Demolition contractors strip out kitchens, plant rooms and basements where floors may fail and debris falls. They need a remote-controlled, tracked demolition robot with a hydraulic breaker, so that the operator can stand well clear. It has to enter through ordinary doors, stand firmly while it breaks floors, walls and ceilings, and reach over low walls and in under beams.

A small machinery firm will build it to order, about 60 a year, and will adapt single machines to a customer's tools. The price should sit in the middle of the market. Repairs are done on site with hand tools, and fuses must be within reach while the machine is in travel trim.

Work is indoors, in concrete dust, spray water and falling rubble. Exhaust fumes are not allowed. Sites offer 380 V three-phase sockets (IEC 60309, 63 A, five-pole). The customers' breakers take 25 to 45 L/min of oil. A stop command or a lost signal must cut the power, and the machine must not restart by itself.

| Need | Target or limit |
|---|---|
| Door opening to pass | 900 mm wide |
| Height in travel trim | at most 1.5 m |
| Mass with breaker | at most 1,600 kg |
| Reach of tool tip from slewing centre | at least 3.4 m |
| Working height of tool tip | at least 4.0 m |
| Heaviest tool, carried at full reach | 160 kg |
| Feed on an upright chisel, up to 1.4 m from slewing centre | 5 kN |
| Drive power | 18.5 kW |
| Ramp | 25° |
| Operator's distance | at least 50 m |
| Duty | breaking without pause through an 8-hour shift at 35 °C |

# The design

**What tries to tip it over**

The door limits the width in travel, and the 160 kg tool at full reach wants a wide base. I estimate the arm at 250 kg and the rest, without tool, at 1,050 kg. On tracks alone, 780 mm wide, the body resists with 1,050 × 9.81 × 0.39 = 4.0 kNm. With its tip at 3.4 m, the tool's centre at about 2.74 m already asks 160 × 9.81 × 2.35 = 3.7 kNm, before the arm's own weight. Tracks alone lose.

Four folding legs put the feet's centres 0.70 m from the middle, which gives 7.2 kNm. The tool held level at full reach asks 3.9 kNm and the arm about 1.9 kNm. Each leg cylinder, 70 mm bore at 19 MPa, pushes 73 kN on a 61 mm lever. That is 10.4 kN at the foot, against 6.9 kN when two diagonal feet carry the machine. With the 160 kg tool out over a corner, one foot carries more; how much has still to be worked out.

Nothing yet stops the arm from reaching out with the legs up. Before release, an interlock must keep the arm folded until all four feet bear, and the feet down until it is folded again, and be tested with the 160 kg tool. It needs sensors for the load in each leg cylinder, behind its load-holding valve, and for the fold of the arm. Their places, their leads over the moving joints, and what the arm may still do when a foot lifts during work have to be worked out.

**Power without fumes**

A battery would have to give half of 18.5 kW for 8 hours, 74 kWh. At 0.15 kWh/kg that is about 490 kg, which breaks the mass limit. A trailing mains cable wins. An 18.5 kW motor turns a 41 cm³ load-sensing pump at 1,470 rpm for 60 L/min. At 19 MPa that would be 19 kW of oil power, so the pump has a power limiter.

**Only the turret slews**

If the whole body turned, the motor's rear end would sweep a circle of about 830 mm radius, 460 mm beyond the body's side. The mains would also need slip rings. I keep motor, tank and switchgear in the body and turn a small turret of 360 mm radius. The motor lies low at the rear and the tank at the front. A four-way oil swivel with 24 V slip rings joins the halves.

The slewing ring has 108 teeth and the pinion 18. A 200 cm³ motor at 14 MPa gives 446 Nm, or 2.7 kNm at the ring before losses. Tool and arm together make about 8.6 kNm about the slew axis, so a 10° lean asks 1.5 kNm.

**An arm that can get round things**

Two sections and a tool joint would reach the points, but with one posture for each chisel position and angle. A third section gives a choice, which is what working over walls and under beams needs. The sections are 676, 1,177 and 825 mm long. The first leans back to 141°, which keeps the folded arm low.

Geared joints would take every blow on a few teeth, so all four joints use cylinders. The worst cases, with the tool held level:

- Shoulder: 4.5 kNm from the tool and about 2.8 from the arm. The lift cylinder (80/40 mm) pulls 72 kN on 168 mm at full reach, 12 kNm.
- Elbow: about 5.8 kNm. The 63 mm cylinder gives 7.6 kNm folded and 13 kNm extended.
- Third joint: about 2.4 kNm, against 7.9 kNm at its weaker end.
- Tool: about 0.7 kNm. Pulling through rockers and link, the tilt cylinder gives 2.9 kNm at full extension.

**Joints that live in concrete dust**

All main pins are 35 mm, of chromed 42CrMo4. The lift cylinder's 95.5 kN push puts 95,500 / (2 × 962) = 50 MPa of shear on its pin. Bending governs: in the tilt rod's pin, 29.6 kN on 47 mm makes about 330 MPa, whose fatigue must be calculated. Slit sleeves driven up cones lock each pin in its fork, so only the bronze bush slides. Each bush has six grease grooves and an outward-facing wiper.

**Plate, because there are 60**

Cast arms would need patterns for every section, and changes for single customers would be slow. Laser- or plasma-cut S355 plate, bent and welded, needs only fixtures. Arm sides are 8 or 10 mm thick. The first arm's horn, where the lift cylinder pulls, has 12 mm doublers inside. I estimate 210 to 230 MPa at its throat, still to be checked for weld fatigue and tested.

Welding pulls plates out of true, so the order matters. Pin bosses are welded first and then bored in line. The slewing ring's two seats are milled after welding. The turret's seat and the slew motor's pilot are cut in one set-up, which fixes the gears' centre distance. Both weldments need a large bridge mill, which is bought-in work.

The turret cowls are double-curved and must take knocks. They are thermoformed from 4.5 mm flame-retardant polycarbonate with 3° draft. Their screws clamp steel sleeves in larger holes, so the shell can grow with heat. The cable saddle is printed in nylon powder.

**Bought units**

Motor, pump, valve banks, cylinders, travel drives, tracks, slewing ring, swivel, cooler and the 250 J breaker are bought. Each travel drive is rated at 600 Nm. A 25° ramp asks 1,415 × 9.81 × sin 25° / 2 × 0.1375 m = 403 Nm, before rolling resistance.

The tank holds 44 L for 40 L of oil. Nose down at 30°, even all the air in the rear top corner would reach only 116 mm down the back plate. Measured along that plate, about 100 mm of oil would still cover the strainer.

**Hoses, cables and stopping**

One valve bank in the body serves legs and tracks; one in the turret serves slew, arm and breaker. Steel pipes join swivel and turret bank, which turn together. Six hoses climb the first arm through steel loops, and four of them are wrapped in wire over the elbow. The breaker's return bypasses the spools.

The mains cable leaves over an arm that swings 20° each way. A two-channel safety relay feeds the coils of two contactors, one for the motor and one for the valve supply. The stop button and the radio's stop relays open it, and the motor needs a new start command.

**Putting it together and getting back in**

Chassis, turret and arm are welded, machined and painted. Running gear and legs follow, then motor and tank, then pump and strainer through the belly hatch. Valves, cooler and switch box come next, then swivel, ring, turret, arm, covers and breaker.

A hatch in the rear hood opens over the switch box. The mains fuses can be changed through it with the legs folded. The mains connector, aerial plug and earth lead are undone there too, and with the legs down the hood then slides off with the cowls in place.

**Check against the brief**

- Door 900 mm: met, 780 mm over the tracks with legs folded.
- Travel height 1.5 m: met, 1.24 m over the arm's steel; the hoses at the knuckle bow slightly higher.
- Mass 1,600 kg: met by estimate, 1,415 kg.
- Reach 3.4 m: met, 3.85 m.
- Height 4.0 m: met, 4.44 m on the feet.
- 160 kg tool: met for cylinder force at every joint, but missed for standing firmly, because the arm can reach out with the legs up; tipping on the feet and arm strength to be tested.
- Feed 5 kN: the cylinders give it. As drawn, the elbow needs 5 × 1.49 = 7.4 kNm, and 41 kN on 262 mm gives 10.7 kNm. But the feed lifts the front with 5 × 2.35 = 11.8 kNm about the rear feet. The mass centre must lie at least 0.85 m ahead of them. Over the side, 5 × 2.10 = 10.5 kNm asks for 0.76 m from the far feet, so arm and tool must bring the centre 0.06 m off the middle. To be tested by weighing.
- Power 18.5 kW: met.
- Ramp 25°: met for torque; grip, and balance nose down with the arm folded, to be tested.
- Distance 50 m: the receiver is rated for 100 m; to be tested among walls.
- Stop and restart: provided in the circuit; to be tested.
- Fuses in travel trim: met for the mains fuses. The valve boards' 10 A fuses have no place in the model yet, and must go under the hatch too.
- Continuous breaking at 35 °C: missed. I estimate 8 kW of heat against 7 kW through the cooler, so the oil sensor will call for short rests. More cooling would need larger air openings in a body meant to keep rubble out. Before release, fan and openings must still grow until the cooler sheds at least 8 kW, with the rubble kept out, and a full shift of breaking at 35 °C must prove it. The model still has the smaller fan and openings, and it also lacks the interlock between arm and legs.
- Breaker oil, 25 to 45 L/min: met, 60 L/min.
- Socket 63 A: met when running, 37 A; starting current to be worked out.
- Dust, spray and rubble: not shown. The motor breathes through open slots, so its protection class must be fixed and the covers tested.
- Repairs with hand tools: screws hold the units, but the 172 kg motor needs a hoist; to be tried.
- Price: not costed; parts and labour must be priced before release.

Two more trade-offs remain. The chassis sides dip round the travel drives to 57 mm above the ground, though the belly's lowest studs clear 122 mm. No joint has an encoder, so the operator positions the tool by eye.

design.py (build123d, millimetres) builds the pieces and their assembly, and ends with product, the parts list, where each made piece names the folder of its shop programs. Part 1 of 5:

FILE: design.py
"""Tracked electro-hydraulic demolition robot, 1.3 t, 18.5 kW, with a hydraulic breaker."""
import functools
import math
from collections import defaultdict, namedtuple
from contextlib import contextmanager

from build123d import *


# ---------------------------------------------------------------- pins and their seats
PIN_D, PIN_PLAY = 35, 0.05  # H8/f7
PIN_SHORT, PIN_MID, PIN_LONG = 98, 134, 154  # the widths of their forks
# expander pins: each cap's screw drives a slit sleeve up a cone, which locks the pin in its fork
CONE_ANGLE, CONE_L, CONE_EDGE, CONE_SLIT = 12, 14, 0.8, 3
CONE_D = PIN_D + 0.06  # its slit lets it into the bore, where the cone then wedges it tight all round
CONE_PROUD, PIN_SET_BACK = 1.5, 1.5  # from the fork's face: the caps bear on the sleeves alone
PIN_THREAD, PIN_TAP = 12, 28
CAP_D, CAP_T, CAP_SEAT = 52, 8, 27  # the seat takes an ISO 10642 M12 head
HUB_D, HUB_L, HUB_BORE = 70, 98, 48
BUSH_L, BUSH_FLANGE_D, BUSH_FLANGE_T, BUSH_GRIP = 45, 58, 2.5, 0.09
BUSH_BORE = PIN_D + BUSH_GRIP  # closes to 35 H8 as the bush is pressed in
GROOVES, GROOVE_W, GROOVE_DEPTH = 6, 3, 1.5  # lead the grease from the hub's middle along each bush, closer together than a joint rocks
WIPER_D, WIPER_W, WIPER_SEAT, WIPER_GRIP = 42, 4, 4.5, 0.1  # pin wiper 35 x 42 x 4, sunk under the bush's thrust face
BOSS_D, LEG_BOSS_D, BOSS_STEP = 60, 70, 5  # a boss is that much thinner behind its collar
FORK_GAP, EYE_GAP = 104, 52  # between the bosses that take a hub, or a cylinder's eye
WELD_GAP, LEAD_IN = 0.4, 1
CLEAR = {3: 3.4, 4: 4.5, 5: 5.5, 6: 6.6, 8: 9, 10: 11, 12: 13.5, 16: 17.5}  # ISO 273
PITCH = {3: 0.5, 4: 0.7, 5: 0.8, 6: 1, 8: 1.25, 10: 1.5, 12: 1.75, 16: 2}

# ---------------------------------------------------------------- tracks: 180 x 72 x 37
TRACK_LIFT, TRACK_Y, TRACK_W = 91, 300, 180
TRACK_PITCH, TRACK_LINKS, SPROCKET_TEETH = 72, 37, 12
TRACK_IN_R, TRACK_OUT_R, TREAD_R, GUIDE_R, TRACK_SLOT = 128, 153, 173, 110, 28
WHEEL_Z, SPROCKET_X = TRACK_LIFT + TREAD_R, -467
WHEEL_BASE = (TRACK_LINKS - SPROCKET_TEETH) * TRACK_PITCH / 2
IDLER_X = SPROCKET_X + WHEEL_BASE
ROLLER_R, ROLLER_XS = 50, (-200, 15, 230)
ROLLER_Z = WHEEL_Z - TRACK_IN_R + ROLLER_R
DRIVE_PILOT, DRIVE_PCD, DRIVE_BOLTS, SPROCKET_SEAT, SPROCKET_T = 140, 165, 8, 93, 24
DRIVE_FLANGE_R, DRIVE_FLANGE_T, DRIVE_MOUNT_PCD = 113, 15, 204  # screwed to the chassis from outside
DRIVE_HOSE_WINDOW = ((SPROCKET_X + 140, WHEEL_Z + 1), 48, 54, 8)  # its ports lie outside too, and the hoses come through here
BEAM_X, BEAM_Z, BEAM_W, BEAM_T = (-300, 500), (165, 322), 160, 6
BEAM_PADS, PAD_WELD_WINDOW = [(-170, 268), (237, 268)], (60, 42)
ADJUSTER_X, ADJUSTER_Z, ADJUSTER_STOP_T, GREASE_VALVE_AT = (-60, 260), 274, 12, 22
YOKE_W, YOKE_H, YOKE_T, YOKE_BACK_T, AXLE_SQUARE, IDLER_TRAVEL = 146, 48, 12, 30, 24, 35
GUIDE_X, GUIDE_H, GUIDE_T, GUIDE_PLAY, GUIDE_PLUGS_X = 200, 80, 12, 1, (345, 410, 475)
TRACK_COVER_SCREWS = [(120, 200), (340, 200), (120, 280), (255, 280)]

# ---------------------------------------------------------------- chassis
CHASSIS_X, CHASSIS_Y, SIDE_T, END_T = (-692, 657), 195, 10, 10
BELLY_Z, BELLY_T = TRACK_LIFT + 136, 6
FENDER_Z, FENDER_T, FENDER_Y = 489, 8, 315
INSIDE_Y = CHASSIS_Y - SIDE_T
BULKHEAD_X, LEDGE = 232, 24
HATCH_X, HATCH_Y, HATCH_LAP = (-135, 175), 140, 20  # the way in to pump, strainer and swivel
DECK_Z, DECK_T, DECK_HALF = 555, 25, 225
DECK_WEB_Z, DECK_WEB_ARCH = (465, 520), 100  # its feet reach below the fenders, and its arch clears the pump
NECK_W, NECK_H, NECK_T, NECK_Z = 300, 150, 10, 365
NECK_VENT_D, NECK_VENTS_Y = 22, [28 * k for k in range(-4, 5)]  # the rear neck is part of the motor's air inlet
INLET_Z, INLET_SLOT, INLET_PITCH = NECK_Z + NECK_H / 2 + 10, (87, 12), 17  # the rear skin comes down so far behind the motor's fan
APRON_W, APRON_Z = 250, (503, 470)

# ---------------------------------------------------------------- legs; points are (outward, up)
LEG_PIVOT, LEG_ANCHOR = (272, 332), (255, 420)
FOOT_PIN = (420, -228)  # from the pivot, like the leg's other points
LEG_GAP, LEG_T, LEG_WEB_T = 122, 8, 6
LEG_HEEL, LEG_TOE, LEG_KNUCKLE, LEG_SHOULDER = (360, -300), (493, -300), (493, -217), (222, 17)
FOOT_Y, FOOT_W, FOOT_T, PAD_T = (346, 517.5), 160, 12, 20
OVER_FEET, FRONT_LEG_X = 1717, 772
LEG_X = {1: FRONT_LEG_X, -1: FRONT_LEG_X + FOOT_W - OVER_FEET}  # the rear pins' caps fold past the hood with 13 mm to spare
LEG_FOLD, PAD_GROOVES = 120, (-47, 0, 47)
LEG_COVER, LEG_COVER_AT, LEG_COVER_SCREWS = (136, 116), -10, [(x, y) for x in (-56, 56) for y in (-46, 46)]
LEG_GREASE_Z = -262  # a hole in the toe, opposite the cylinder's grease nipple
CARRIER_GAP, CARRIER_T, CARRIER_Z = 78, 10, (282, 470)
GRILLE_W, GRILLE_H = 300, 100
GRILLE_SCREWS = [(y, z) for y in (-138, 138) for z in (-38, 38)]
FLAP_HINGE, FLAP_W, FLAP_T = (160, 495), 147, 3
FLAP_SPACER, FLAP_SLEEVE = (22, 3), (15, 2)  # tubes: diameter and wall
FLAP_TAIL, FLAP_KNEE, FLAP_TIP = (-8, 27), (140, -3), (350, -151.8)  # from its hinge
SPRING_WIRE, SPRING_R, SPRING_Z, SPRING_LEG = 3, 10.5, (-16, 29), 40  # the guard's torsion spring

# ---------------------------------------------------------------- body
BODY_X, BODY_Y, NOSE_X, NOSE_Y, SKIN_T, SKIN_R = (-685, 660), 370, 355, 315, 3, 9
CREASE_Z, SEAM_Z, NOSE_Z, HOOD_Z, HUMP_Z = 575, 652, 703, 779, 839
HUMP_X, STEP_X, SPLIT_X, BROW_X, HOOD_HOLE_R = -320, -195, 120, 488, 312
VENT_D, VENT_X, VENT_PITCH, HOOD_SIDE_HOLE = 17, -442, 32, (-648, 700)
RAIL_H, RAIL_T, RIM_Z = 44, 8, 664
SIDE_SCREWS_X, NOSE_SCREWS_Y, CHEEK_SCREW = (-655, -294, 100, 140, 330), (-40, 40), 270
STRAP_Z, NOSE_POST_Z = 735, (512, 638)
CABLE_POST, CABLE_ARM_L, CABLE_TIES_X = (-360, 0), 445, (-370, -200)
CABLE_ARM_SWING = 20  # it stays clear of the folded legs
HATCH_FRAME_T, AERIAL_AT, HOOD_EARTH = 5, (-350, 240), (-378, 110)
# a flush hatch over the switch box: the way to the fuses with the legs folded, and to the plugs that free the hood
HOOD_HATCH_AT, HOOD_HATCH, HOOD_HATCH_LEDGES, HOOD_HATCH_GAP = (-532, 42), (264, 608), (7, 22), 1
HOOD_HATCH_SCREWS = [(x, side * (HOOD_HATCH[1] / 2 - 12)) for x in (-112, 0, 112) for side in (-1, 1)]

# ---------------------------------------------------------------- power unit and controls
MOUNT_H = 30
MOTOR_X, MOTOR_Z, MOTOR_D = (-650, -130), BELLY_Z + BELLY_T + MOUNT_H + 180, 356  # IEC 180M
MOTOR_FEET = [(-380 + a * 241 / 2, b * 279 / 2) for a in (-1, 1) for b in (-1, 1)]
PUMP_PILOT, PUMP_BOLTS, PUMP_L = 101.6, 146, 190  # SAE B, two bolts
SHUTTLE_AT = (0, 30, 521)
TANK_X, TANK_Y, TANK_TOP, TANK_T, TANK_PLATE_T, TANK_FLOOR_T = (245, 622), 182, 553, 3, 8, 8  # 44 L with its dome, for 40 L of oil
DOME_AT, DOME, DOME_RIM, GASKET_T, GASKET_SQUEEZE = (551, 0), (130, 352, 77), 22, 2, 0.3
TANK_LID_Z = TANK_TOP + DOME[2] + TANK_PLATE_T + GASKET_T - GASKET_SQUEEZE
TANK_LID_TOP, TANK_LID_SCREWS = TANK_LID_Z + TANK_PLATE_T, [(x, y) for x in (-52, 52) for y in (-163, -54, 54, 163)]
TANK_BOSS_D, TANK_BOSS_L, DRAIN_AT, LEAK_PORT = 32, 16, (580, 0), (-75, 480)
TANK_SCREWS_Y, SUCTION = (130, 165), (0, 295)  # nose down on 30 degrees, 100 mm of oil still cover the strainer
FILTER_AT, FILLER_AT, SENSOR_AT, FILTER_DEPTH = (551, -92), (545, 92), (551, 0), 330
BODY_VALVE_AT, TURRET_VALVE_AT, VALVE_FEET = (-265, 250), (0, -178), [(a * 148, b * 22) for a in (-1, 1) for b in (-1, 1)]
COOLER_AT, COOLER_CORE, COOLER_FEET = (-292, -225), (260, 50, 275), [(-118, -40), (118, -40)]
FAN_Z, FAN_FOOT_T, FAN_SCREWS = 150, 4, [(x, y) for x in (-84, 84) for y in (-84, 84)]
FAN_LEAD_AT, FAN_LEAD_HOLE = (-440, 650), 12
DUCT_T, DUCT_SCREWS = 2, [(-100, -18), (100, -18)]
SHELF_X, SHELF_Y, SHELF_Z, SHELF_T = (-679, -425), 245, 634, 6
SHELF_SCREWS = [(x, y) for x in (-662, -442) for y in (-274, 274)]
# the cooler's air leaves by the right side's vents, two openings in the fender and the right rear slots: 420 cm2
FENDER_OUTLETS = [((COOLER_AT[0], 280.5), 204, 53), ((sum(SHELF_X) / 2, 288), 180, 38)]
OUTLETS_Y, OUTLET_W, OUTLET_FEET_Z, OUTLET_HOOD_Z = (262, 287, 312, 337), 20, (500, 500, 520, 560), (664, 760)
HOSE_CLAMP_AT, HOSE_CLAMP_OFF, HOSE_PITCH, HOSE_CLAMP_SCREWS = (156, 525), 8, 14, [(-35, 0), (35, 0)]  # keeps the rear legs' hoses off the motor
BUFFER_H = 20
SWITCH_BOX_AT, SWITCH_BOX, BOX_T = (HOOD_HATCH_AT[0], 110), (236, 430, 150), 2
SWITCH_BOX_FEET = [(-79, -195), (95, -195), (-100, 35), (95, 110)]
DRIVER_BOX, DRIVER_FEET = (170, 130, 55), [(x, y) for x in (-55, 55) for y in (-30, 30)]
BODY_DRIVER_AT, TURRET_DRIVER_AT = (-552, -177), (-224, 0)
MAINS_PLUG_AT, CHASSIS_EARTH = (-930, 120), (-470, 303)
BOARD, BOARD_HOLES = (140, 100, 1.6), [(x, y) for x in (-65, 65) for y in (-45, 45)]

# ---------------------------------------------------------------- slew and turret; points from the slew axis
SLEW_X, DECK_TOP, SEAT_STEP = 165, DECK_Z + DECK_T, 3  # both seats of the ring are milled that deep after welding
RING_Z, RING_H, RING_PILOT, RACE_D, PILOT_PLAY = DECK_TOP - SEAT_STEP, 56, 330, 338, 0.06
SLEW_GREASE, RING_ACCESS_D = [(160, 0), (216, 0)], 25  # to the raceway and to the teeth
MODULE, RING_TEETH, PINION_TEETH, PINION_W, BACKLASH = 4, 108, 18, 50, 0.3
RING_OUTER_PCD, RING_INNER_PCD, RING_BOLTS = 380, 300, 16
PINION_AT = (0, MODULE * (RING_TEETH + PINION_TEETH) / 2)
SLEW_SHAFT_D, SLEW_PILOT, SLEW_BOLTS = 32, 82.5, 106.4  # SAE A, two bolts
KEY_L, KEYWAY_W, KEYWAY_TO = 45, 10.08, SLEW_SHAFT_D / 2 + 3.3  # DIN 6885, 10 D10
SWIVEL_D, SWIVEL_PCD, SPINDLE = 110, 150, (92, 78, 8)
BASE_Z, BASE_T, BASE_R, CHEEK_T = RING_Z + RING_H - SEAT_STEP, 20, 312, 12
BASE_RECESS_D, SKIRT_R, SKIRT_TOP, WELL_DRAINS = 250, 306, 784, [(-240, -150), (240, 150)]
COWL_R, COWL_Y, COWL_Z, COWL_BELT, COWL_T, COWL_DRAFT = 360, 90, (789, 1048), 860, 4.5, 3
# round the cowl from its nose: degrees, the shoulder's width and height, depth of the side panel
COWL_ROWS = [(5, 260, 168, 0), (20, 255, 168, 0), (35, 225, 168, 0), (50, 165, 162, 0), (65, 105, 134, 2), (80, 68, 88, 7),
             (95, 48, 56, 9), (110, 34, 38, 8), (125, 24, 26, 4), (140, 20, 20, 1), (155, 20, 20, 0), (170, 20, 20, 0)]
LOUVRE_SWEEP, LOUVRE_H, LOUVRE_CUTTER = 15, 15, 80
LOUVRES = [(32 + k, 884 + 21 * k) for k in range(6)]  # degrees from the nose, height
HOOP_Y, HOOP_X, HOOP_W, HOOP_T, HOOP_R, LAMP_Z = 180, (-185, 185), 40, 6, 10, 930
COWL_SCREWS_X, STAY_ANGLE, STAY_Z, STAY_W = (-130, 20), 22, 825, 24
BRACE_ANGLE, BRACE_SCREWS_Z, BRACE_Z = 136, (850, 990), (825, 1016)
COWL_HOLE, SLEEVE_D, SLEEVE_FLANGE_T, STAY_SLEEVE_L = 11, 9, 2, 7  # the screws clamp steel sleeves, and the shell can grow with heat

# ---------------------------------------------------------------- arm; points are (along, across) on each link
SHOULDER, LIFT_ANCHOR = (310, 838), (60, 845)
ARM1_L, ARM2_L, ARM3_L = 676, 1177, 825
ARM1_ANGLE, ARM2_ANGLE, ARM3_ANGLE = 122.5, 49, -39.5  # above the level, as it stands
ARM1_HORN, ARM1_LUG, ARM1_EYE_R = (718, 79), (-95, -72), 48
ARM1_WEB_L, ARM1_WEB_T, ARM1_WEB_SLANT = 660, 10, 1  # each web is welded over one hub and against the other
ARM1_T, ARM1_THROAT = 10, (665, ARM1_EYE_R, 45)  # the throat under the horn is as wide as the lift cylinder's barrel allows
HORN_DOUBLER_T, HORN_DOUBLER_U, HORN_DOUBLER_V, HORN_TONGUE_L = 12, 520, (-22, 43), 131  # inside each side plate, from the box up to the horn's boss
ARM2_LIFT_PIN, ARM2_FOLD_PIN = (260, -76), (465, -90)
ARM2_HALF, ARM2_TOP_U, ARM2_BELLY_V = 45, (40, ARM2_L - 55), -35
ARM2_KNEES_U, ARM2_END_ANGLE = (132, ARM2_L - 150), 40  # there the belly turns up and shuts the box, just clear of the folded first and third arms
FORK_DOUBLER_T, FORK_DOUBLER_L, FORK_SLOT_U, FORK_SLOT = 6, 180, 80, (52, 22)  # outside each prong of both forks; the slot is for a plug weld
ARM3_FOLD_PIN, ARM3_TILT_PIN, ARM3_ROCKER_PIN = (158, -176), (15, 105), (725, 0)
ARM3_FLANGE_V, ARM3_FLANGE_LAP = (HUB_D + WELD_GAP / 2) / 2, 8  # top and belly lie on the hubs, run past their middles, and are welded to them
ROCKER_ROD_PIN, ROCKER_LINK_PIN, ROCKER_T = (170, 128), (278, 104), 15
LINK_L, BRACKET_LINK_PIN = 208, (186, -38)
ARM_T, NARROW_GAP, WIDE_GAP = 8, 76, 104
WING_U, WING_W = (815, 1045), 290
LOOP_W, LOOP_H, LOOP_R, LOOP_D = 96, 54, 21, 14
BRACKET_DROP, BRACKET_T, ADAPTER, BREAKER_OFFSET = 100, 25, (275, 300, 20), 80
BREAKER_BOLTS = [(x, y) for x in (-110, 110) for y in (-125, -33, 33, 125)]
FLANGE_T, BREAKER_L, TOOL_L, CHISEL_D, CHISEL_PLAY = 25, 620, 962, 46, 25
Ram = namedtuple("Ram", "bore rod tube closed stroke neck")  # closed: from pin to pin; neck: from the gland to the rod's pin
LIFT_RAM, LEG_RAM = Ram(80, 40, 92, 525, 362, 55), Ram(70, 35, 80, 385, 156, 43)
ARM_RAM, TILT_RAM = Ram(63, 35, 73, 525, 375, 43), Ram(63, 35, 73, 538, 350, 56)
FOLD_VALVE_X = 410  # the fold cylinder's barrel is pinned to the second arm, so its valve keeps its distance from the hoses' loop
EYE_D, EYE_W = 64, 50
GUARD_W, GUARD_T, GUARD_SCREWS = 101, 3, [(150, -10), (430, -10)]

SIDE = Plane.XZ.location  # x forward, y up, z toward the machine's right
MIN = (Align.CENTER, Align.CENTER, Align.MIN)


# ================================================================ sketching aids
def polar(r, angle, about=(0, 0)):
    return (about[0] + r * math.cos(math.radians(angle)), about[1] + r * math.sin(math.radians(angle)))


def bearing(a, b):
    return math.degrees(math.atan2(b[1] - a[1], b[0] - a[0]))


def carried(origin, angle, point):
    """Where a link's point lies when the link stands at origin, turned by angle."""
    return polar(point[1], angle + 90, polar(point[0], angle, origin))


def circle_of(pcd, count, start=0):
    return [polar(pcd / 2, start + 360 * k / count) for k in range(count)]


def eye(centre, radius):
    return (*centre, 0, radius)


def outline(*corners):
    """A face, anticlockwise through corners (x, y), rounded corners (x, y, radius) and round the eye()s."""
    spots = [(*c, 0, 0)[:4] for c in corners]
    ways = [bearing(a, b) + math.degrees(math.asin((a[3] - b[3]) / math.dist(a[:2], b[:2]))) for a, b in zip(spots, spots[1:] + spots[:1])]
    turns = []
    for (x, y, radius, wrap), into, out in zip(spots, ways[-1:] + ways, ways):
        if wrap:
            turns.append([polar(wrap, a - 90, (x, y)) for a in (into, into + (out - into) % 360 / 2, out)])
        elif radius:
            turn = (out - into + 180) % 360 - 180
            side = math.copysign(radius, turn)
            centre = polar(side, into + 90, polar(-radius * math.tan(math.radians(abs(turn) / 2)), into, (x, y)))
            turns.append([polar(side, into + turn * f - 90, centre) for f in (0, 0.5, 1)])
        else:
            turns.append([(x, y)])
    edges = []
    for here, there in zip(turns, turns[1:] + turns[:1]):
        edges += [Edge.make_three_point_arc(*here)] if len(here) == 3 else []
        edges += [Edge.make_line(here[-1], there[0])] if math.dist(here[-1], there[0]) > 1e-6 else []
    face = Face(Wire(edges))
    return face if face.normal_at().Z > 0 else -face


def strip(t, radius, *points):
    """The section of a bent strip, t thick, along the middle line through points; radius is inside the bends."""
    ways = [bearing(a, b) for a, b in zip(points, points[1:])]
    sides = {1: [], -1: []}
    for point, into, out in zip(points, ways[:1] + ways, ways + ways[-1:]):
        turn = (out - into + 180) % 360 - 180
        for side, row in sides.items():
            corner = polar(side * t / 2 / math.cos(math.radians(turn / 2)), into + turn / 2 + 90, point)
            row.append((*corner, 0 if abs(turn) < 1e-6 else radius if turn * side > 0 else radius + t))
    return outline(*sides[-1], *sides[1][::-1])


def channel(width, depth, t, radius):
    """A U section that stands on y = 0, by its outside sizes."""
    half = (width - t) / 2
    return strip(t, radius, (-half, depth), (-half, t / 2), (half, t / 2), (half, depth))


def holes(points, d):
    with Locations(*points):
        Circle(d / 2, mode=Mode.SUBTRACT)


def window(centre, w, h, radius):
    with Locations(centre):
        RectangleRounded(w, h, radius, mode=Mode.SUBTRACT)


def slots(points, length, width, rotation=0):
    with Locations(*points):
        SlotOverall(length, width, rotation=rotation, mode=Mode.SUBTRACT)


def rounds(points, d, start, end, plane=Plane.XY, mode=Mode.ADD):
    """Round bosses, or with Mode.SUBTRACT holes, at points of a plane, from start to end along its normal."""
    with Locations(*[plane.location * Pos(*p, min(start, end)) for p in points]):
        Cylinder(d / 2, abs(end - start), align=MIN, mode=mode)


def drill(points, d, start, end, plane=Plane.XY):
    rounds(points, d, start, end, plane, Mode.SUBTRACT)


def block(xs, ys, zs, mode=Mode.ADD):
    with Locations(tuple(sum(v) / 2 for v in (xs, ys, zs))):
        Box(*(abs(v[1] - v[0]) for v in (xs, ys, zs)), mode=mode)


def turned(*profile, mode=Mode.ADD):
    """Revolves (radius, z) corners about Z."""
    revolve(Plane.XZ * outline(*profile), Axis.Z, mode=mode)


def both_ways(*half):
    """A profile for turned() from its upper half."""
    return [(r, -z) for r, z in half] + list(half[::-1])


def sleeve(outer, bore, length):
    """The profile of a ring from z = 0, with a lead-in at each edge."""
    a, b, c = bore / 2, outer / 2, LEAD_IN
    return [(a + c, 0), (b - c, 0), (b, c), (b, length - c), (b - c, length), (a + c, length), (a, length - c), (a, c)]


def hexagon(across, start, end, mode=Mode.ADD):
    extrude(Plane.XY.offset(start) * outline(*circle_of(across / math.cos(math.pi / 6), 6)), end - start, mode=mode)


def teeth(count, start=0):
    """The outline of a 20 degree involute spur gear, with a tooth at the angle start."""
    pitch = MODULE * count / 2
    base, root, tip = pitch * math.cos(math.radians(20)), pitch - 1.25 * MODULE, pitch + MODULE
    involute = lambda r: math.sqrt(max((r / base) ** 2 - 1, 0)) - math.acos(min(base / r, 1))
    half = lambda r: math.degrees((math.pi * MODULE - BACKLASH) / 4 / pitch + involute(pitch) - involute(r))
    low, foot, edges = max(base, root), half(root) + 0.6 * (base > root), []
    for k in range(count):
        at = start + 360 * k / count
        for side in (-1, 1):
            edges.append(Edge.make_three_point_arc(*[polar(r, at + side * half(r)) for r in (low, (low + tip) / 2, tip)]))
            edges += [Edge.make_line(polar(root, at + side * foot), polar(low, at + side * half(low)))] if low > root else []
        edges.append(Edge.make_line(polar(tip, at - half(tip)), polar(tip, at + half(tip))))
        edges.append(Edge.make_line(polar(root, at + foot), polar(root, at + 360 / count - foot)))
    face = Face(Wire(edges))
    return face if face.normal_at().Z > 0 else -face


def fold(t, radius, inside, panels, beside=(), corner="weld"):
    """Adds a folded sheet: panels are its outer faces with sharp corners, and inside is a point behind them.
    Each panel is bent from the first one that it shares an edge with; other shared edges are welded corners.
    The panels beside are another piece's: toward them it ends in a "weld" corner, is "curled" round, or stops "short" of their curl."""
    faces = [[Vector(p) for p in panel] for panel in (*panels, *beside)]
    normals = []
    for face in faces:
        normal = sum((a.cross(b) for a, b in zip(face, face[1:] + face[:1])), Vector()).normalized()
        if normal.dot(face[0] - Vector(inside)) < 0:
            face.reverse()
            normal = -normal
        normals.append(normal)
    sides = [list(zip(face, face[1:] + face[:1])) for face in faces]
    meets = {(i, k): (j, m) for i, one in enumerate(sides) for k, (a, b) in enumerate(one)
             for j, other in enumerate(sides) for m, (c, d) in enumerate(other) if i != j and (a - d).length + (b - c).length < 1e-4}
    parent = {i: min(j for (n, _), (j, _) in meets.items() if n == i) for i in range(1, len(panels))}
    bent = lambda i, j: parent.get(i) == j or parent.get(j) == i or max(i, j) >= len(panels) and corner != "weld"
    convex = lambda i, k: normals[i].cross(normals[meets[i, k][0]]).dot(sides[i][k][1] - sides[i][k][0]) > 0
    trimmed = []
    for i, one in enumerate(sides):
        lines = []
        for k, (a, b) in enumerate(one):
            back = 0
            if (i, k) in meets:
                half = math.tan(math.radians(normals[i].get_angle(normals[meets[i, k][0]]) / 2))
                back = (radius + t * convex(i, k)) * half if bent(i, meets[i, k][0]) else t * half + WELD_GAP / 4
            way = (b - a).normalized()
            lines.append((a + normals[i].cross(way) * back, way))
        trimmed.append([p + u * ((q - p).cross(v).dot(normals[i]) / u.cross(v).dot(normals[i])) for (p, u), (q, v) in zip(lines[-1:] + lines, lines)])
    solids = [Solid.extrude(Face(Wire.make_polygon(trimmed[i])), -normals[i] * t) for i in range(len(panels))]
    for (i, k), (j, m) in meets.items():
        if i < len(panels) and (parent.get(j) == i or corner == "curled" and j >= len(panels)):
            a, b, d, c = trimmed[i][k], trimmed[i][(k + 1) % len(trimmed[i])], trimmed[j][m], trimmed[j][(m + 1) % len(trimmed[j])]
            way = (b - a).normalized()
            relief = j >= len(panels)
            start, end = (a + way * f for f in (max(0, (c - a).dot(way)) + relief, min((b - a).length, (d - a).dot(way)) - relief))
            edge = Face(Wire.make_polygon([start, end, end - normals[i] * t, start - normals[i] * t]))
            axis = Axis(start - normals[i] * (radius + t), way) if convex(i, k) else Axis(start + normals[i] * radius, -way)
            solids.append(Solid.revolve(edge, normals[i].get_angle(normals[j]), axis))
    add(solids[0].fuse(*solids[1:], tol=1e-4) if solids[1:] else solids[0])


# ================================================================ pins, bosses and bushes
def cone_r(depth):
    """The radius of a pin's cone, at a depth behind the fork's face."""
    return PIN_D / 2 - CONE_EDGE - (CONE_L - CONE_PROUD - depth) * math.tan(math.radians(CONE_ANGLE))


CONE_RUN_OUT = CONE_L - CONE_PROUD + (CONE_EDGE - PIN_PLAY / 2) / math.tan(math.radians(CONE_ANGLE))


def pin(width):
    end, r = width / 2 - PIN_SET_BACK, (PIN_D - PIN_PLAY) / 2
    with BuildPart() as part:
        turned(*both_ways((0, end), (cone_r(PIN_SET_BACK), end), (r, width / 2 - CONE_RUN_OUT)))
        for side in (-1, 1):
            drill([(0, 0)], PIN_THREAD, side * end, side * (end - PIN_TAP))
            drill([(0, 0)], PIN_THREAD - PITCH[PIN_THREAD], side * end, side * (end - PIN_TAP - 6))
    return part.part


def make_cone_sleeve():
    """From its thick end, on which the cap bears, toward -z."""
    r = CONE_D / 2
    with BuildPart() as part:
        turned((cone_r(-CONE_PROUD), 0), (r, 0), (r, 0.3 - CONE_L), (r - 0.3, -CONE_L), (cone_r(CONE_L - CONE_PROUD), -CONE_L))
        block((0, PIN_D), (-CONE_SLIT / 2, CONE_SLIT / 2), (0, -CONE_L), Mode.SUBTRACT)
    return part.part


def make_short_pin():
    return pin(PIN_SHORT)


def make_middle_pin():
    return pin(PIN_MID)


def make_long_pin():
    return pin(PIN_LONG)


def make_pin_cap():
    seat, hole = CAP_SEAT / 2, CLEAR[12] / 2
    with BuildPart() as part:
        turned((hole, 0), (CAP_D / 2, 0), (CAP_D / 2, CAP_T - 2), (CAP_D / 2 - 2, CAP_T), (seat, CAP_T), (hole, CAP_T - seat + hole))
    return part.part


def boss(outer, length, collar=0, bore=PIN_D):
    """Its collar, at the top, stops on the plate that it is welded into."""
    profile, neck = sleeve(outer, bore, length), (outer - BOSS_STEP) / 2
    if collar:
        profile[1:3] = [(neck - LEAD_IN, 0), (neck, LEAD_IN), (neck, length - collar), (outer / 2, length - collar)]
    with BuildPart() as part:
        turned(*profile)
    return part.part


BOSS_HOLE, LEG_BOSS_HOLE = BOSS_D - BOSS_STEP + WELD_GAP, LEG_BOSS_D - BOSS_STEP + WELD_GAP
FORK_COLLAR, EYE_COLLAR = (PIN_MID - WIDE_GAP) / 2 - ARM_T, (PIN_SHORT - NARROW_GAP) / 2 - ARM_T
LEG_COLLAR, CHEEK_COLLAR = (PIN_LONG - LEG_GAP) / 2 - LEG_T, (PIN_MID - FORK_GAP) / 2 - CHEEK_T


def make_fork_boss():
    return boss(BOSS_D, (PIN_MID - FORK_GAP) / 2, FORK_COLLAR)


def make_deep_boss():
    return boss(BOSS_D, (PIN_MID - EYE_GAP) / 2, FORK_COLLAR)


def make_eye_boss():
    return boss(BOSS_D, (PIN_SHORT - EYE_GAP) / 2, EYE_COLLAR)


def make_shoulder_boss():
    return boss(BOSS_D, (PIN_MID - FORK_GAP) / 2, CHEEK_COLLAR)


def make_anchor_boss():
    return boss(BOSS_D, (PIN_MID - EYE_GAP) / 2, CHEEK_COLLAR)


def make_carrier_boss():
    return boss(BOSS_D, (PIN_SHORT - EYE_GAP) / 2)  # flush with its plate


def make_leg_boss():
    return boss(LEG_BOSS_D, (PIN_LONG - FORK_GAP) / 2, LEG_COLLAR)


def make_foot_boss():
    return boss(LEG_BOSS_D, (PIN_LONG - EYE_GAP) / 2, LEG_COLLAR)


def make_eye_spacer():
    return boss(50, (FORK_GAP - EYE_GAP) / 2 - 0.5, bore=PIN_D + 0.5)


def make_hub():
    with BuildPart() as part:
        turned(*[(r, z - HUB_L / 2) for r, z in sleeve(HUB_D, HUB_BORE, HUB_L)])
        drill([(0, 0)], 6, 0, HUB_D, Plane.YZ)  # M6 for the grease nipple
    return part.part


def make_bush():
    bore, seat, recess = BUSH_BORE / 2, (HUB_BORE + BUSH_GRIP) / 2, BUSH_FLANGE_T - WIPER_SEAT
    with BuildPart() as part:
        turned((bore + 0.5, -BUSH_L), (seat - LEAD_IN, -BUSH_L), (seat, LEAD_IN - BUSH_L), (seat, 0), (BUSH_FLANGE_D / 2, 0), (BUSH_FLANGE_D / 2, BUSH_FLANGE_T),
               (WIPER_D / 2 + 0.5, BUSH_FLANGE_T), (WIPER_D / 2, BUSH_FLANGE_T - 0.5), (WIPER_D / 2, recess), (bore + 0.5, recess), (bore, recess - 0.5), (bore, 0.5 - BUSH_L))
        with BuildSketch(Plane.XY.offset(-BUSH_L)):
            with PolarLocations(bore, GROOVES):
                Rectangle(2 * GROOVE_DEPTH, GROOVE_W)
        extrude(amount=BUSH_L, mode=Mode.SUBTRACT)
    return part.part


# ================================================================ chassis; upright plates are drawn as seen from the side or the end
def drive_screws():
    """Round the travel motor's flange, but for the front."""
    return circle_of(DRIVE_MOUNT_PCD, 10)[1:]


def make_chassis_side():
    rear, front = CHASSIS_X[0] + END_T, CHASSIS_X[1] - END_T
    with BuildPart() as part:
        with BuildSketch():
            add(outline((rear, BELLY_Z), (SPROCKET_X - 150, BELLY_Z, 20), eye((SPROCKET_X, WHEEL_Z), DRIVE_FLANGE_R + 3), (SPROCKET_X + 215, BELLY_Z, 20), (front, BELLY_Z), (front, FENDER_Z),
                        (SLEW_X + DECK_HALF + 50, FENDER_Z, 20), (SLEW_X + DECK_HALF, DECK_Z), (SLEW_X - DECK_HALF, DECK_Z), (SLEW_X - DECK_HALF - 30, FENDER_Z, 20), (rear, FENDER_Z)))
            window((120, 520), 200, 48, 14)  # for hoses
            for x, z in BEAM_PADS:  # the track beam's pads are welded from inside, round these
                for side in (-1, 1):
                    window((x + side * 45, z), *PAD_WELD_WINDOW, 15)
            holes([(SPROCKET_X, WHEEL_Z)], DRIVE_PILOT + 0.4)
            holes([(SPROCKET_X + x, WHEEL_Z + z) for x, z in drive_screws()], 10)  # M10
            window(*DRIVE_HOSE_WINDOW)
        extrude(amount=SIDE_T / 2, both=True)
    return part.part


def make_chassis_end():
    with BuildPart() as part:
        with BuildSketch():
            add(outline((-CHASSIS_Y, BELLY_Z, 5), (CHASSIS_Y, BELLY_Z, 5), (CHASSIS_Y, FENDER_Z), (-CHASSIS_Y, FENDER_Z)))
            window((0, NECK_Z), NECK_W - 50, NECK_H - 50, 20)  # the leg hoses pass here
        extrude(amount=END_T)
    return part.part


def make_rear_end():
    """Open behind the motor's fan: through the neck below, and to the slotted skin above."""
    top, half = FENDER_Z - FENDER_T, NECK_W / 2 - NECK_T
    with BuildPart() as part:
        with BuildSketch():
            add(outline((-CHASSIS_Y, BELLY_Z, 5), (CHASSIS_Y, BELLY_Z, 5), (CHASSIS_Y, top), (half, top), (half, INLET_Z, 15), (-half, INLET_Z, 15), (-half, top), (-CHASSIS_Y, top)))
            window((0, NECK_Z), 2 * half, NECK_H - 2 * NECK_T, 20)
        extrude(amount=END_T)
    return part.part


def make_bulkhead():
    low, arch = BELLY_Z + TANK_FLOOR_T, 105  # the tank's floor passes under it, and its ports lie in the arch
    with BuildPart() as part:
        with BuildSketch():
            add(outline((-INSIDE_Y, low), (-arch, low), (-arch, 515, 30), (arch, 515, 30), (arch, low), (INSIDE_Y, low), (INSIDE_Y, DECK_Z), (-INSIDE_Y, DECK_Z)))
        extrude(amount=END_T)
    return part.part


def make_deck_web():
    """Under the deck's rear edge: it keeps the chassis sides square to the deck when the frame twists."""
    (foot, crown), toe = DECK_WEB_Z, INSIDE_Y - 15
    half = [(DECK_WEB_ARCH, crown, 80), (toe, foot), (INSIDE_Y, foot), (INSIDE_Y, DECK_Z)]
    with BuildPart() as part:
        with BuildSketch():
            add(outline(*half, *[(-c[0], *c[1:]) for c in half[::-1]]))
        extrude(amount=END_T)
    return part.part


def hatch_screws():
    edge = HATCH_LAP / 2
    return [(x, side * (HATCH_Y + edge)) for x in (HATCH_X[0] - edge, sum(HATCH_X) / 2, HATCH_X[1] + edge) for side in (-1, 1)]


def make_belly_plate():
    rear, front = CHASSIS_X[0] + END_T, BULKHEAD_X - LEDGE
    with BuildPart() as part:
        with BuildSketch():
            add(outline((rear, -INSIDE_Y), (front, -INSIDE_Y), (front, INSIDE_Y), (rear, INSIDE_Y)))
            holes(MOTOR_FEET, CLEAR[10])
            window((sum(HATCH_X) / 2, 0), HATCH_X[1] - HATCH_X[0], 2 * HATCH_Y, 25)
            holes(hatch_screws(), 6)  # M6
        extrude(amount=BELLY_T)
    return part.part


def make_belly_hatch():
    with BuildPart() as part:
        with BuildSketch():
            with Locations((sum(HATCH_X) / 2, 0)):
                RectangleRounded(HATCH_X[1] - HATCH_X[0] + 2 * HATCH_LAP, 2 * (HATCH_Y + HATCH_LAP), 10)
            holes(hatch_screws(), CLEAR[6])
            holes([(sum(HATCH_X) / 2, 0)], 30)  # drain
        extrude(amount=SKIN_T)
    return part.part


def make_tank_ledge():
    with BuildPart() as part:
        with BuildSketch():
            Rectangle(LEDGE, 75)
            holes([(0, y - sum(TANK_SCREWS_Y) / 2) for y in TANK_SCREWS_Y], 10)  # M10
        extrude(amount=12)
    return part.part


def deck_blank():
    with BuildPart() as part:
        with BuildSketch():
            RectangleRounded(2 * DECK_HALF, 2 * DECK_HALF, 25)
            holes([(0, 0)], SWIVEL_D + 4)
        extrude(amount=DECK_T)
    return part.part


def make_slew_deck():
    with BuildPart() as part:
        add(deck_blank())
        with BuildSketch(Plane.XY.offset(DECK_T)):  # the ring's seat, round the spigot that centres it
            Circle(2 * DECK_HALF)
            holes([(0, 0)], RING_PILOT - PILOT_PLAY)
        extrude(amount=-SEAT_STEP, mode=Mode.SUBTRACT)
        drill(circle_of(RING_OUTER_PCD, RING_BOLTS, 180 / RING_BOLTS), 12, 0, DECK_T)  # M12
        drill(circle_of(SWIVEL_PCD, 4, 45), 10, 0, DECK_T)  # M10
    return part.part


def fender(tapped, earth=None, outlets=()):
    rear, front = CHASSIS_X[0] + END_T, CHASSIS_X[1]
    with BuildPart() as part:
        with BuildSketch():
            add(outline((rear, CHASSIS_Y), (front, CHASSIS_Y), (front, FENDER_Y + 2), (rear, FENDER_Y + 2)))
            holes([(x, abs(y)) for x, y in tapped + [p for p in SHELF_SCREWS if p[1] > 0]], 8)  # M8
            if earth:
                holes([earth], 6)  # M6
            for outlet in outlets:
                window(*outlet, 10)  # for the cooler's air
        extrude(amount=FENDER_T / 2, both=True)
    return part.part


def make_left_fender():
    return fender([carried(BODY_VALVE_AT, 0, p) for p in VALVE_FEET], CHASSIS_EARTH)


def make_right_fender():
    return fender([carried(COOLER_AT, 0, p) for p in COOLER_FEET], outlets=FENDER_OUTLETS)


def neck(length):
    with BuildPart() as part:
        with BuildSketch():
            RectangleRounded(NECK_W, NECK_H, 20)
            window((0, 0), NECK_W - 2 * NECK_T, NECK_H - 2 * NECK_T, 10)
        extrude(amount=length)
    return part.part


def make_front_neck():
    return neck(LEG_X[1] - PIN_SHORT / 2 - CHASSIS_X[1])


REAR_NECK_L = CHASSIS_X[0] - LEG_X[-1] - PIN_SHORT / 2


def make_rear_neck():
    with BuildPart() as part:
        add(neck(REAR_NECK_L))
        drill([(y, REAR_NECK_L / 2) for y in NECK_VENTS_Y], NECK_VENT_D, -NECK_H, NECK_H, Plane.XZ)
    return part.part


def make_nose_apron():
    """Slopes from the nose down to the front carrier, over the neck."""
    rise, run = APRON_Z[0] - APRON_Z[1], LEG_X[1] - PIN_SHORT / 2 - BODY_X[1]
    length = math.hypot(rise, run) - SKIN_T * rise / run - WELD_GAP
    with BuildPart() as part:
        with BuildSketch():
            Rectangle(length, APRON_W)
            slots([(0, 26 * k) for k in range(-4, 5)], 44, 12)
        extrude(amount=SKIN_T / 2, both=True)
    return part.part


BEAM_PAD_T = TRACK_Y - BEAM_W / 2 - CHASSIS_Y


def make_beam_pad():
    with BuildPart() as part:
        with BuildSketch():
            RectangleRounded(180, 60, 10)
        extrude(amount=BEAM_PAD_T / 2, both=True)
    return part.part


GUIDE_PLUG_D = 12


def make_track_beam():
    (rear, front), (low, top) = BEAM_X, BEAM_Z
    gap = [(IDLER_X - IDLER_TRAVEL - TRACK_IN_R, 22, 8), (front - 45, 22, 20), (front - 25, 36, 20), (front + 1, 36)]
    with BuildPart() as part:
        extrude(Plane((rear, top, 0), (0, 0, 1), (1, 0, 0)) * channel(BEAM_W, top - low, BEAM_T, 10), front - rear)
        with BuildSketch(Plane.XZ.offset(-top)):  # the idler stands up through the roof
            add(outline(*[(x, -y, *r) for x, y, *r in gap], *gap[::-1]))
        extrude(amount=BEAM_T, mode=Mode.SUBTRACT)
        extrude(outline((front - 45, low - 1), (front + 1, low - 1), (front + 1, low + 42)), BEAM_W, both=True, mode=Mode.SUBTRACT)
        drill([(x, ROLLER_Z) for x in ROLLER_XS], CLEAR[12], -BEAM_W, BEAM_W)
        drill([(ADJUSTER_X[0] + GREASE_VALVE_AT, ADJUSTER_Z)], 24, -BEAM_W, BEAM_W)  # to the adjuster's grease valve
        drill([(x, WHEEL_Z + (GUIDE_H + YOKE_H) / 4) for x in GUIDE_PLUGS_X], GUIDE_PLUG_D, -BEAM_W, BEAM_W)  # plug welds to the guides
        drill(TRACK_COVER_SCREWS, 6, -BEAM_W, BEAM_W)  # M6
    return part.part


def make_idler_guide():
    """Welded inside a wall of the beam: the yoke slides in it, and stops on its root."""
    root, front, half, jaw = ADJUSTER_X[1] - IDLER_TRAVEL, BEAM_X[1], GUIDE_H / 2, (YOKE_H + GUIDE_PLAY) / 2
    upper = [(GUIDE_X, half, 5), (front, half), (front, jaw + 2), (front - 6, jaw), (root, jaw, 1.5)]
    with BuildPart() as part:
        with BuildSketch():
            add(outline(*[(x, -z, *r) for x, z, *r in upper], *upper[::-1]))
        extrude(amount=GUIDE_T / 2, both=True)
    return part.part


def make_adjuster_stop():
    half = BEAM_W / 2 - BEAM_T
    with BuildPart() as part:
        with BuildSketch():
            add(outline((-half, 240), (half, 240), (half, BEAM_Z[1] - BEAM_T, 11), (-half, BEAM_Z[1] - BEAM_T, 11)))
            holes([(0, ADJUSTER_Z)], CLEAR[12])
        extrude(amount=ADJUSTER_STOP_T)
    return part.part


def make_yoke_arm():
    """The track's pull keeps the axle's square end in its jaws."""
    reach, jaw = IDLER_X - ADJUSTER_X[1], AXLE_SQUARE / 2 + 0.2
    upper = [(YOKE_BACK_T, YOKE_H / 2), (reach + 16, YOKE_H / 2, 3), (reach + 16, jaw, 2), (reach - AXLE_SQUARE / 2, jaw)]
    with BuildPart() as part:
        with BuildSketch():
            add(outline(*[(x, -z, *r) for x, z, *r in upper], *upper[::-1]))
        extrude(amount=YOKE_T / 2, both=True)
    return part.part


def make_yoke_back():
    half, bolt = YOKE_H / 2 - 2, ADJUSTER_Z - WHEEL_Z
    side = [(-half, YOKE_W / 2), (half, YOKE_W / 2), (half, 45, 10), (bolt + 22, 22, 10)]
    with BuildPart() as part:
        with BuildSketch(Plane.YZ):
            add(outline(*[(y, -z, *r) for y, z, *r in side], *side[::-1]))
            holes([(bolt, 0)], CLEAR[12])
        extrude(amount=YOKE_BACK_T)
    return part.part


def make_track_cover():
    low, top = BEAM_Z[0] + 3, BEAM_Z[1] - 6
    with BuildPart() as part:
        with BuildSketch():
            add(outline((96, low, 5), (470, low, 20), (528, WHEEL_Z - 20, 40), (485, top, 20), (96, top, 5)))
            holes(TRACK_COVER_SCREWS, CLEAR[6])
            holes([(ROLLER_XS[2], ROLLER_Z)], 26)
        extrude(amount=SKIN_T / 2, both=True)
    return part.part

# ================================================================ leg carriers and legs
def make_carrier_plate():
    low, top = CARRIER_Z
    half = [eye(LEG_PIVOT, LEG_PIVOT[1] - low), eye(LEG_ANCHOR, 40), (185, top, 12), eye(FLAP_HINGE, 15), (146, top - 2, 4), (124, top - 2, 4), eye((100, 512), 22), (66, top, 15)]
    with BuildPart() as part:
        with BuildSketch():
            add(outline(*half, *[(-c[0], *c[1:]) for c in half[::-1]]))
            for side in (-1, 1):
                holes([(side * LEG_PIVOT[0], LEG_PIVOT[1])], HUB_D + WELD_GAP)
                holes([(side * LEG_ANCHOR[0], LEG_ANCHOR[1])], BOSS_D + WELD_GAP)
                holes([(side * FLAP_HINGE[0], FLAP_HINGE[1])], FLAP_SLEEVE[0] + 0.4)
                holes([(side * (FLAP_HINGE[0] - SPRING_R), FLAP_HINGE[1] - SPRING_LEG)], SPRING_WIRE + 0.2)  # for the guard's spring
                holes([(side * 100, 512)], 20)  # lashing eye
            window((0, NECK_Z), GRILLE_W - 50, GRILLE_H - 24, 15)
            holes([(y, NECK_Z + z) for y, z in GRILLE_SCREWS], 6)  # M6
        extrude(amount=CARRIER_T / 2, both=True)
    return part.part


def make_carrier_floor():
    with BuildPart() as part:
        Box(2 * LEG_PIVOT[0] - 110, ARM_T, CARRIER_GAP)
    return part.part


def make_carrier_tie():
    with BuildPart() as part:
        Box(130, ARM_T, CARRIER_GAP)
    return part.part


def tube(d, wall, length):
    with BuildPart() as part:
        with BuildSketch():
            Circle(d / 2)
            Circle(d / 2 - wall, mode=Mode.SUBTRACT)
        extrude(amount=length)
    return part.part


def make_guard_spacer():
    return tube(*FLAP_SPACER, (FLAP_W - PIN_SHORT) / 2 - FLAP_T - 0.5)


def make_guard_sleeve():
    return tube(*FLAP_SLEEVE, FLAP_W - 2 * FLAP_T)


def make_grille():
    with BuildPart() as part:
        with BuildSketch():
            RectangleRounded(GRILLE_W, GRILLE_H, 12)
            slots([(20 * k, 0) for k in range(-5, 6)], 66, 10, 90)
            holes(GRILLE_SCREWS, CLEAR[6])
        extrude(amount=SKIN_T)
    return part.part


def make_leg_side():
    with BuildPart() as part:
        with BuildSketch():
            add(outline(eye((0, 0), 52), LEG_HEEL, LEG_TOE, LEG_KNUCKLE, LEG_SHOULDER, (203, 0.1, 12), (160, 19, 30)))  # folded, its notch stops on the guard's spacer
            holes([(0, 0), FOOT_PIN], LEG_BOSS_HOLE)
        extrude(amount=LEG_T / 2, both=True)
    return part.part


def make_leg_back():
    down, inset = bearing(LEG_SHOULDER, LEG_KNUCKLE), LEG_WEB_T / 2
    knuckle = polar(inset / math.cos(math.radians((down + 90) / 2)), (down - 90) / 2 - 90, LEG_KNUCKLE)
    with BuildPart() as part:
        extrude(strip(LEG_WEB_T, 10, polar(inset, down - 90, LEG_SHOULDER), knuckle, (LEG_TOE[0] - inset, LEG_TOE[1])), LEG_GAP / 2, both=True)
        drill([(LEG_GREASE_Z, 0)], 24, LEG_TOE[0] - LEG_WEB_T, LEG_TOE[0], Plane.YZ)
    return part.part


def make_leg_belly():
    with BuildPart() as part:
        with BuildSketch(Plane.XZ):
            Rectangle(330, LEG_GAP)
            window((LEG_COVER_AT, 0), 80, 70, 15)
            holes([carried((LEG_COVER_AT, 0), 0, p) for p in LEG_COVER_SCREWS], 6)  # M6
        extrude(amount=LEG_WEB_T / 2, both=True)
    return part.part


def make_leg_cover():
    with BuildPart() as part:
        with BuildSketch():
            RectangleRounded(*LEG_COVER, 10)
            holes(LEG_COVER_SCREWS, CLEAR[6])
        extrude(amount=SKIN_T)
    return part.part


def foot_screws():
    return [(x, y) for x in (-30, 30) for y in (-40, 40)]


def make_foot_plate():
    with BuildPart() as part:
        with BuildSketch():
            RectangleRounded(FOOT_Y[1] - FOOT_Y[0], FOOT_W, 22)
            holes(foot_screws(), 10)  # M10
        extrude(amount=FOOT_T)
    return part.part


def pad_blank():
    with BuildPart() as part:
        with BuildSketch():
            RectangleRounded(124, 112, 8)
        extrude(amount=PAD_T)
    return part.part


def make_foot_pad():
    with BuildPart() as part:
        add(pad_blank())
        for x in PAD_GROOVES:
            block((x - 5, x + 5), (-70, 70), (0, 5), Mode.SUBTRACT)
        drill(foot_screws(), CLEAR[10], 0, PAD_T)
        drill(foot_screws(), 18, 0, 12)
    return part.part


def spring_hole():
    """Where the spring's upright leg passes through the middle of the guard's sheet."""
    slope = math.radians(bearing(FLAP_TAIL, FLAP_KNEE))
    return (0, FLAP_TAIL[1] - FLAP_TAIL[0] * math.tan(slope) - FLAP_T / 2 / math.cos(slope), SPRING_Z[0] + SPRING_WIRE)


def make_leg_guard():
    half = FLAP_W / 2
    cheek = [FLAP_KNEE, FLAP_TIP, (338, -171), (300, -147), (222, -135), (165, -88), (128, -48), (8, -18), (-18, -10), (-18, 12), (-8, 23), (114, -2), (133, -13)]
    across = lambda a, b: [(*a, -half), (*b, -half), (*b, half), (*a, half)]
    with BuildPart() as part:
        fold(FLAP_T, 5, (100, -150, 0), [across(FLAP_KNEE, FLAP_TIP), across(FLAP_TAIL, FLAP_KNEE), *[[(*p, z) for p in cheek] for z in (-half, half)]])
        drill([(0, 0)], 10.2, -FLAP_W, FLAP_W)
        drill([(0, 0)], SPRING_WIRE + 1, -5, 5, Plane(spring_hole(), z_dir=polar(1, bearing(FLAP_TAIL, FLAP_KNEE) + 90)))
    return part.part


# ================================================================ lower body and hood, drawn where they stand
BODY_INSIDE = (0, 0, 620)


def nose_cheek_plane(side):
    """On the slanted side of the nose, x running forward from the crease, z outward."""
    along = Vector(BODY_X[1] - NOSE_X, side * (NOSE_Y - BODY_Y), 0).normalized()
    return Plane((NOSE_X, side * BODY_Y, RIM_Z), along, along.cross(Vector(0, 0, -side)))


def lower_panels(side):
    rear, front = BODY_X
    y, nose = side * BODY_Y, side * NOSE_Y
    return {"side": [(rear + SKIN_T, y, SEAM_Z), (rear + SKIN_T, y, CREASE_Z), (NOSE_X, y, CREASE_Z), (NOSE_X, y, SEAM_Z)],
            "skirt": [(rear + SKIN_T, y, CREASE_Z), (rear + SKIN_T, nose, FENDER_Z), (front, nose, FENDER_Z), (NOSE_X, y, CREASE_Z)],
            "cheek": [(NOSE_X, y, SEAM_Z), (NOSE_X, y, CREASE_Z), (front, nose, FENDER_Z), (front, nose, SEAM_Z)]}


def lower_side(side):
    panels = lower_panels(side)
    with BuildPart() as part:
        fold(SKIN_T, 4, BODY_INSIDE, [panels["side"], panels["skirt"]], [panels["cheek"]])
        drill([(VENT_X + 36 * k, z) for k in range(8) for z in (596, 620)], 15, -side * (BODY_Y - SKIN_T), -side * BODY_Y, Plane.XZ)
    return part.part


def make_left_lower_side():
    return lower_side(1)


def make_right_lower_side():
    return lower_side(-1)


def make_lower_front():
    front, left, right = BODY_X[1], lower_panels(1), lower_panels(-1)
    half = [(NOSE_Y - 25, FENDER_Z - FENDER_T), (NOSE_Y, FENDER_Z), (NOSE_Y, SEAM_Z)]
    wall = [(front, y, z) for y, z in half] + [(front, -y, z) for y, z in half[::-1]]
    with BuildPart() as part:
        fold(SKIN_T, 4, BODY_INSIDE, [wall, left["cheek"], right["cheek"]], [panels[name] for panels in (left, right) for name in ("side", "skirt")])
        with BuildSketch(Plane.YZ.offset(front)):
            with Locations(*[(side * (34 + 26 * k), 572) for side in (-1, 1) for k in range(9)]):
                SlotOverall(86, 12, rotation=90)
        extrude(amount=-SKIN_T, mode=Mode.SUBTRACT)
        drill([(0, z) for z in NOSE_POST_Z], CLEAR[8], front - SKIN_T, front, Plane.YZ)
    return part.part


def make_lower_rear():
    sill, tongue = FENDER_Z - FENDER_T, NECK_W / 2 - NECK_T - WELD_GAP / 2
    half = [(tongue, INLET_Z, 15), (tongue, sill), (NOSE_Y, sill), (NOSE_Y, FENDER_Z), (BODY_Y, CREASE_Z, 7), (BODY_Y, SEAM_Z)]
    low, high = INLET_Z + 8 + INLET_SLOT[0] / 2, SEAM_Z - 12 - INLET_SLOT[0] / 2
    with BuildPart() as part:
        with BuildSketch():
            add(outline(*half, *[(-c[0], *c[1:]) for c in half[::-1]]))
            slots([(INLET_PITCH * k, z) for z, count in ((low, 6), (high, 11)) for k in range(-count, count + 1)], *INLET_SLOT, 90)  # the motor's air comes in here
            for y, foot in zip(OUTLETS_Y, OUTLET_FEET_Z):
                slots([(side * y, (foot + SEAM_Z - 12) / 2) for side in (-1, 1)], SEAM_Z - 12 - foot, OUTLET_W, 90)
            holes([(HOSE_CLAMP_AT[0] + y, HOSE_CLAMP_AT[1]) for y, _ in HOSE_CLAMP_SCREWS], CLEAR[6])
        extrude(amount=SKIN_T)
    return part.part


def make_side_rail():
    with BuildPart() as part:
        with BuildSketch():
            add(outline((BODY_X[0] + 16, SEAM_Z - 20), (NOSE_X - 8, SEAM_Z - 20), (NOSE_X - 8, SEAM_Z + RAIL_H - 20), (BODY_X[0] + 16, SEAM_Z + RAIL_H - 20)))
            holes([(x, RIM_Z) for x in SIDE_SCREWS_X], 8)  # M8
        extrude(amount=RAIL_T / 2, both=True)
    return part.part


def make_nose_post():
    with BuildPart() as part:
        with BuildSketch():
            add(outline((-18, FENDER_Z + 6), (18, FENDER_Z + 6), (18, SEAM_Z - 20, 5), (60, SEAM_Z - 20), (60, SEAM_Z + RAIL_H - 20),
                        (-60, SEAM_Z + RAIL_H - 20), (-60, SEAM_Z - 20), (-18, SEAM_Z - 20, 5)))
            holes([*[(0, z) for z in NOSE_POST_Z], *[(y, RIM_Z) for y in NOSE_SCREWS_Y]], 8)  # M8
        extrude(amount=RAIL_T)
    return part.part


def make_hood_tab():
    with BuildPart() as part:
        with BuildSketch():
            RectangleRounded(40, 64, 4)
            holes([(0, 0)], 8)  # M8
        extrude(amount=RAIL_T)
    return part.part


def rear_hood_panels():
    line = [(BODY_X[0], SEAM_Z), (BODY_X[0], HUMP_Z), (HUMP_X, HUMP_Z), (STEP_X, HOOD_Z), (SPLIT_X - 0.5, HOOD_Z)]
    across = [[(a[0], -BODY_Y, a[1]), (b[0], -BODY_Y, b[1]), (b[0], BODY_Y, b[1]), (a[0], BODY_Y, a[1])] for a, b in zip(line, line[1:])]
    return across, {side: [(x, side * BODY_Y, z) for x, z in line + [(line[-1][0], SEAM_Z)]] for side in (-1, 1)}


def make_rear_hood():
    across, sides = rear_hood_panels()
    slope = Plane((HUMP_X, 0, HUMP_Z), (STEP_X - HUMP_X, 0, HOOD_Z - HUMP_Z), (HUMP_Z - HOOD_Z, 0, STEP_X - HUMP_X))
    with BuildPart() as part:
        fold(SKIN_T, SKIN_R, BODY_INSIDE, across, sides.values(), "curled")
        drill([(SLEW_X, 0)], 2 * HOOD_HOLE_R, HOOD_Z - SKIN_T, HOOD_Z)
        drill([(35 + 26 * row, VENT_PITCH * k) for row in range(4) for k in range(-10, 11) if abs(k) > 1], VENT_D, -SKIN_T, 0, slope)
        drill([(52, 0)], 46, -SKIN_T, 0, slope)  # for the mains cable's grommet
        with BuildSketch(Plane.YZ.offset(BODY_X[0])):
            with Locations(*[(30 * k, 745) for k in range(-6, 7)]):
                SlotOverall(90, 12, rotation=90)
            with Locations(*[(side * y, sum(OUTLET_HOOD_Z) / 2) for y in OUTLETS_Y for side in (-1, 1)]):
                SlotOverall(OUTLET_HOOD_Z[1] - OUTLET_HOOD_Z[0], OUTLET_W, rotation=90)
        extrude(amount=SKIN_T, mode=Mode.SUBTRACT)
        with BuildSketch(Plane.XY.offset(HUMP_Z)):
            with Locations(HOOD_HATCH_AT):
                RectangleRounded(*HOOD_HATCH, 12)
        extrude(amount=-SKIN_T, mode=Mode.SUBTRACT)
        drill([CABLE_POST], 30 + WELD_GAP, HUMP_Z - SKIN_T, HUMP_Z)
        drill([AERIAL_AT], 12.5, HUMP_Z - SKIN_T, HUMP_Z)
        drill([HOOD_EARTH], CLEAR[6], HUMP_Z - SKIN_T, HUMP_Z)
    return part.part


def make_hatch_frame():
    """Under the hood: the hatch lies on its ledges, and its lobe bears the cable post."""
    (x, y), (length, width), lobe = HOOD_HATCH_AT, HOOD_HATCH, CABLE_POST[0] + 35
    rear, front, right, left = x - length / 2 - 8, x + length / 2 + 12, y - width / 2 - 10, y + width / 2 + 10
    with BuildPart() as part:
        with BuildSketch():
            add(outline((rear, right, 15), (front, right, 15), (front, -190, 20), (lobe, -130, 20), (lobe, 130, 20), (front, 190, 20), (front, left, 15), (rear, left, 15)))
            window(HOOD_HATCH_AT, length - 2 * HOOD_HATCH_LEDGES[0], width - 2 * HOOD_HATCH_LEDGES[1], 8)
            slots([(SWITCH_BOX_AT[0] + across, SWITCH_BOX_AT[1] + LID_BAR_Y - 8) for across in LID_SCREWS_X], 34, 18, 90)  # to the screws of the box's lid
            holes([carried(HOOD_HATCH_AT, 0, p) for p in HOOD_HATCH_SCREWS], 6)  # M6
            holes([CABLE_POST], 30 + WELD_GAP)
            holes([HOOD_EARTH], CLEAR[6])
        extrude(amount=HATCH_FRAME_T)
    return part.part


def make_hood_hatch():
    with BuildPart() as part:
        with BuildSketch():
            RectangleRounded(*[size - 2 * HOOD_HATCH_GAP for size in HOOD_HATCH], 12 - HOOD_HATCH_GAP)
            holes(HOOD_HATCH_SCREWS, CLEAR[6])
        extrude(amount=SKIN_T)
    return part.part


def rear_hood_side(side):
    across, sides = rear_hood_panels()
    wall = (-side * (BODY_Y - SKIN_T), -side * BODY_Y, Plane.XZ)
    with BuildPart() as part:
        fold(SKIN_T, SKIN_R, BODY_INSIDE, [sides[side]], across, "short")
        drill([(VENT_X + VENT_PITCH * k, 790 - 31 * row) for row in range(4) for k in range(6 + row)], VENT_D, *wall)
        drill([(x, RIM_Z) for x in SIDE_SCREWS_X if x < SPLIT_X], CLEAR[8], *wall)
        if side < 0:
            drill([HOOD_SIDE_HOLE], 12, *wall)
        else:  # main switch and stop button
            with BuildSketch(Plane.XZ.offset(-BODY_Y)):
                with Locations((SWITCH_BOX_AT[0] + (SWITCH_X + STOP_X) / 2, SHELF_Z + BUFFER_H + SWITCHES_Z)):
                    RectangleRounded(180, 100, 15)
            extrude(amount=SKIN_T, mode=Mode.SUBTRACT)
    return part.part


def make_left_hood_side():
    return rear_hood_side(1)


def make_right_hood_side():
    return rear_hood_side(-1)
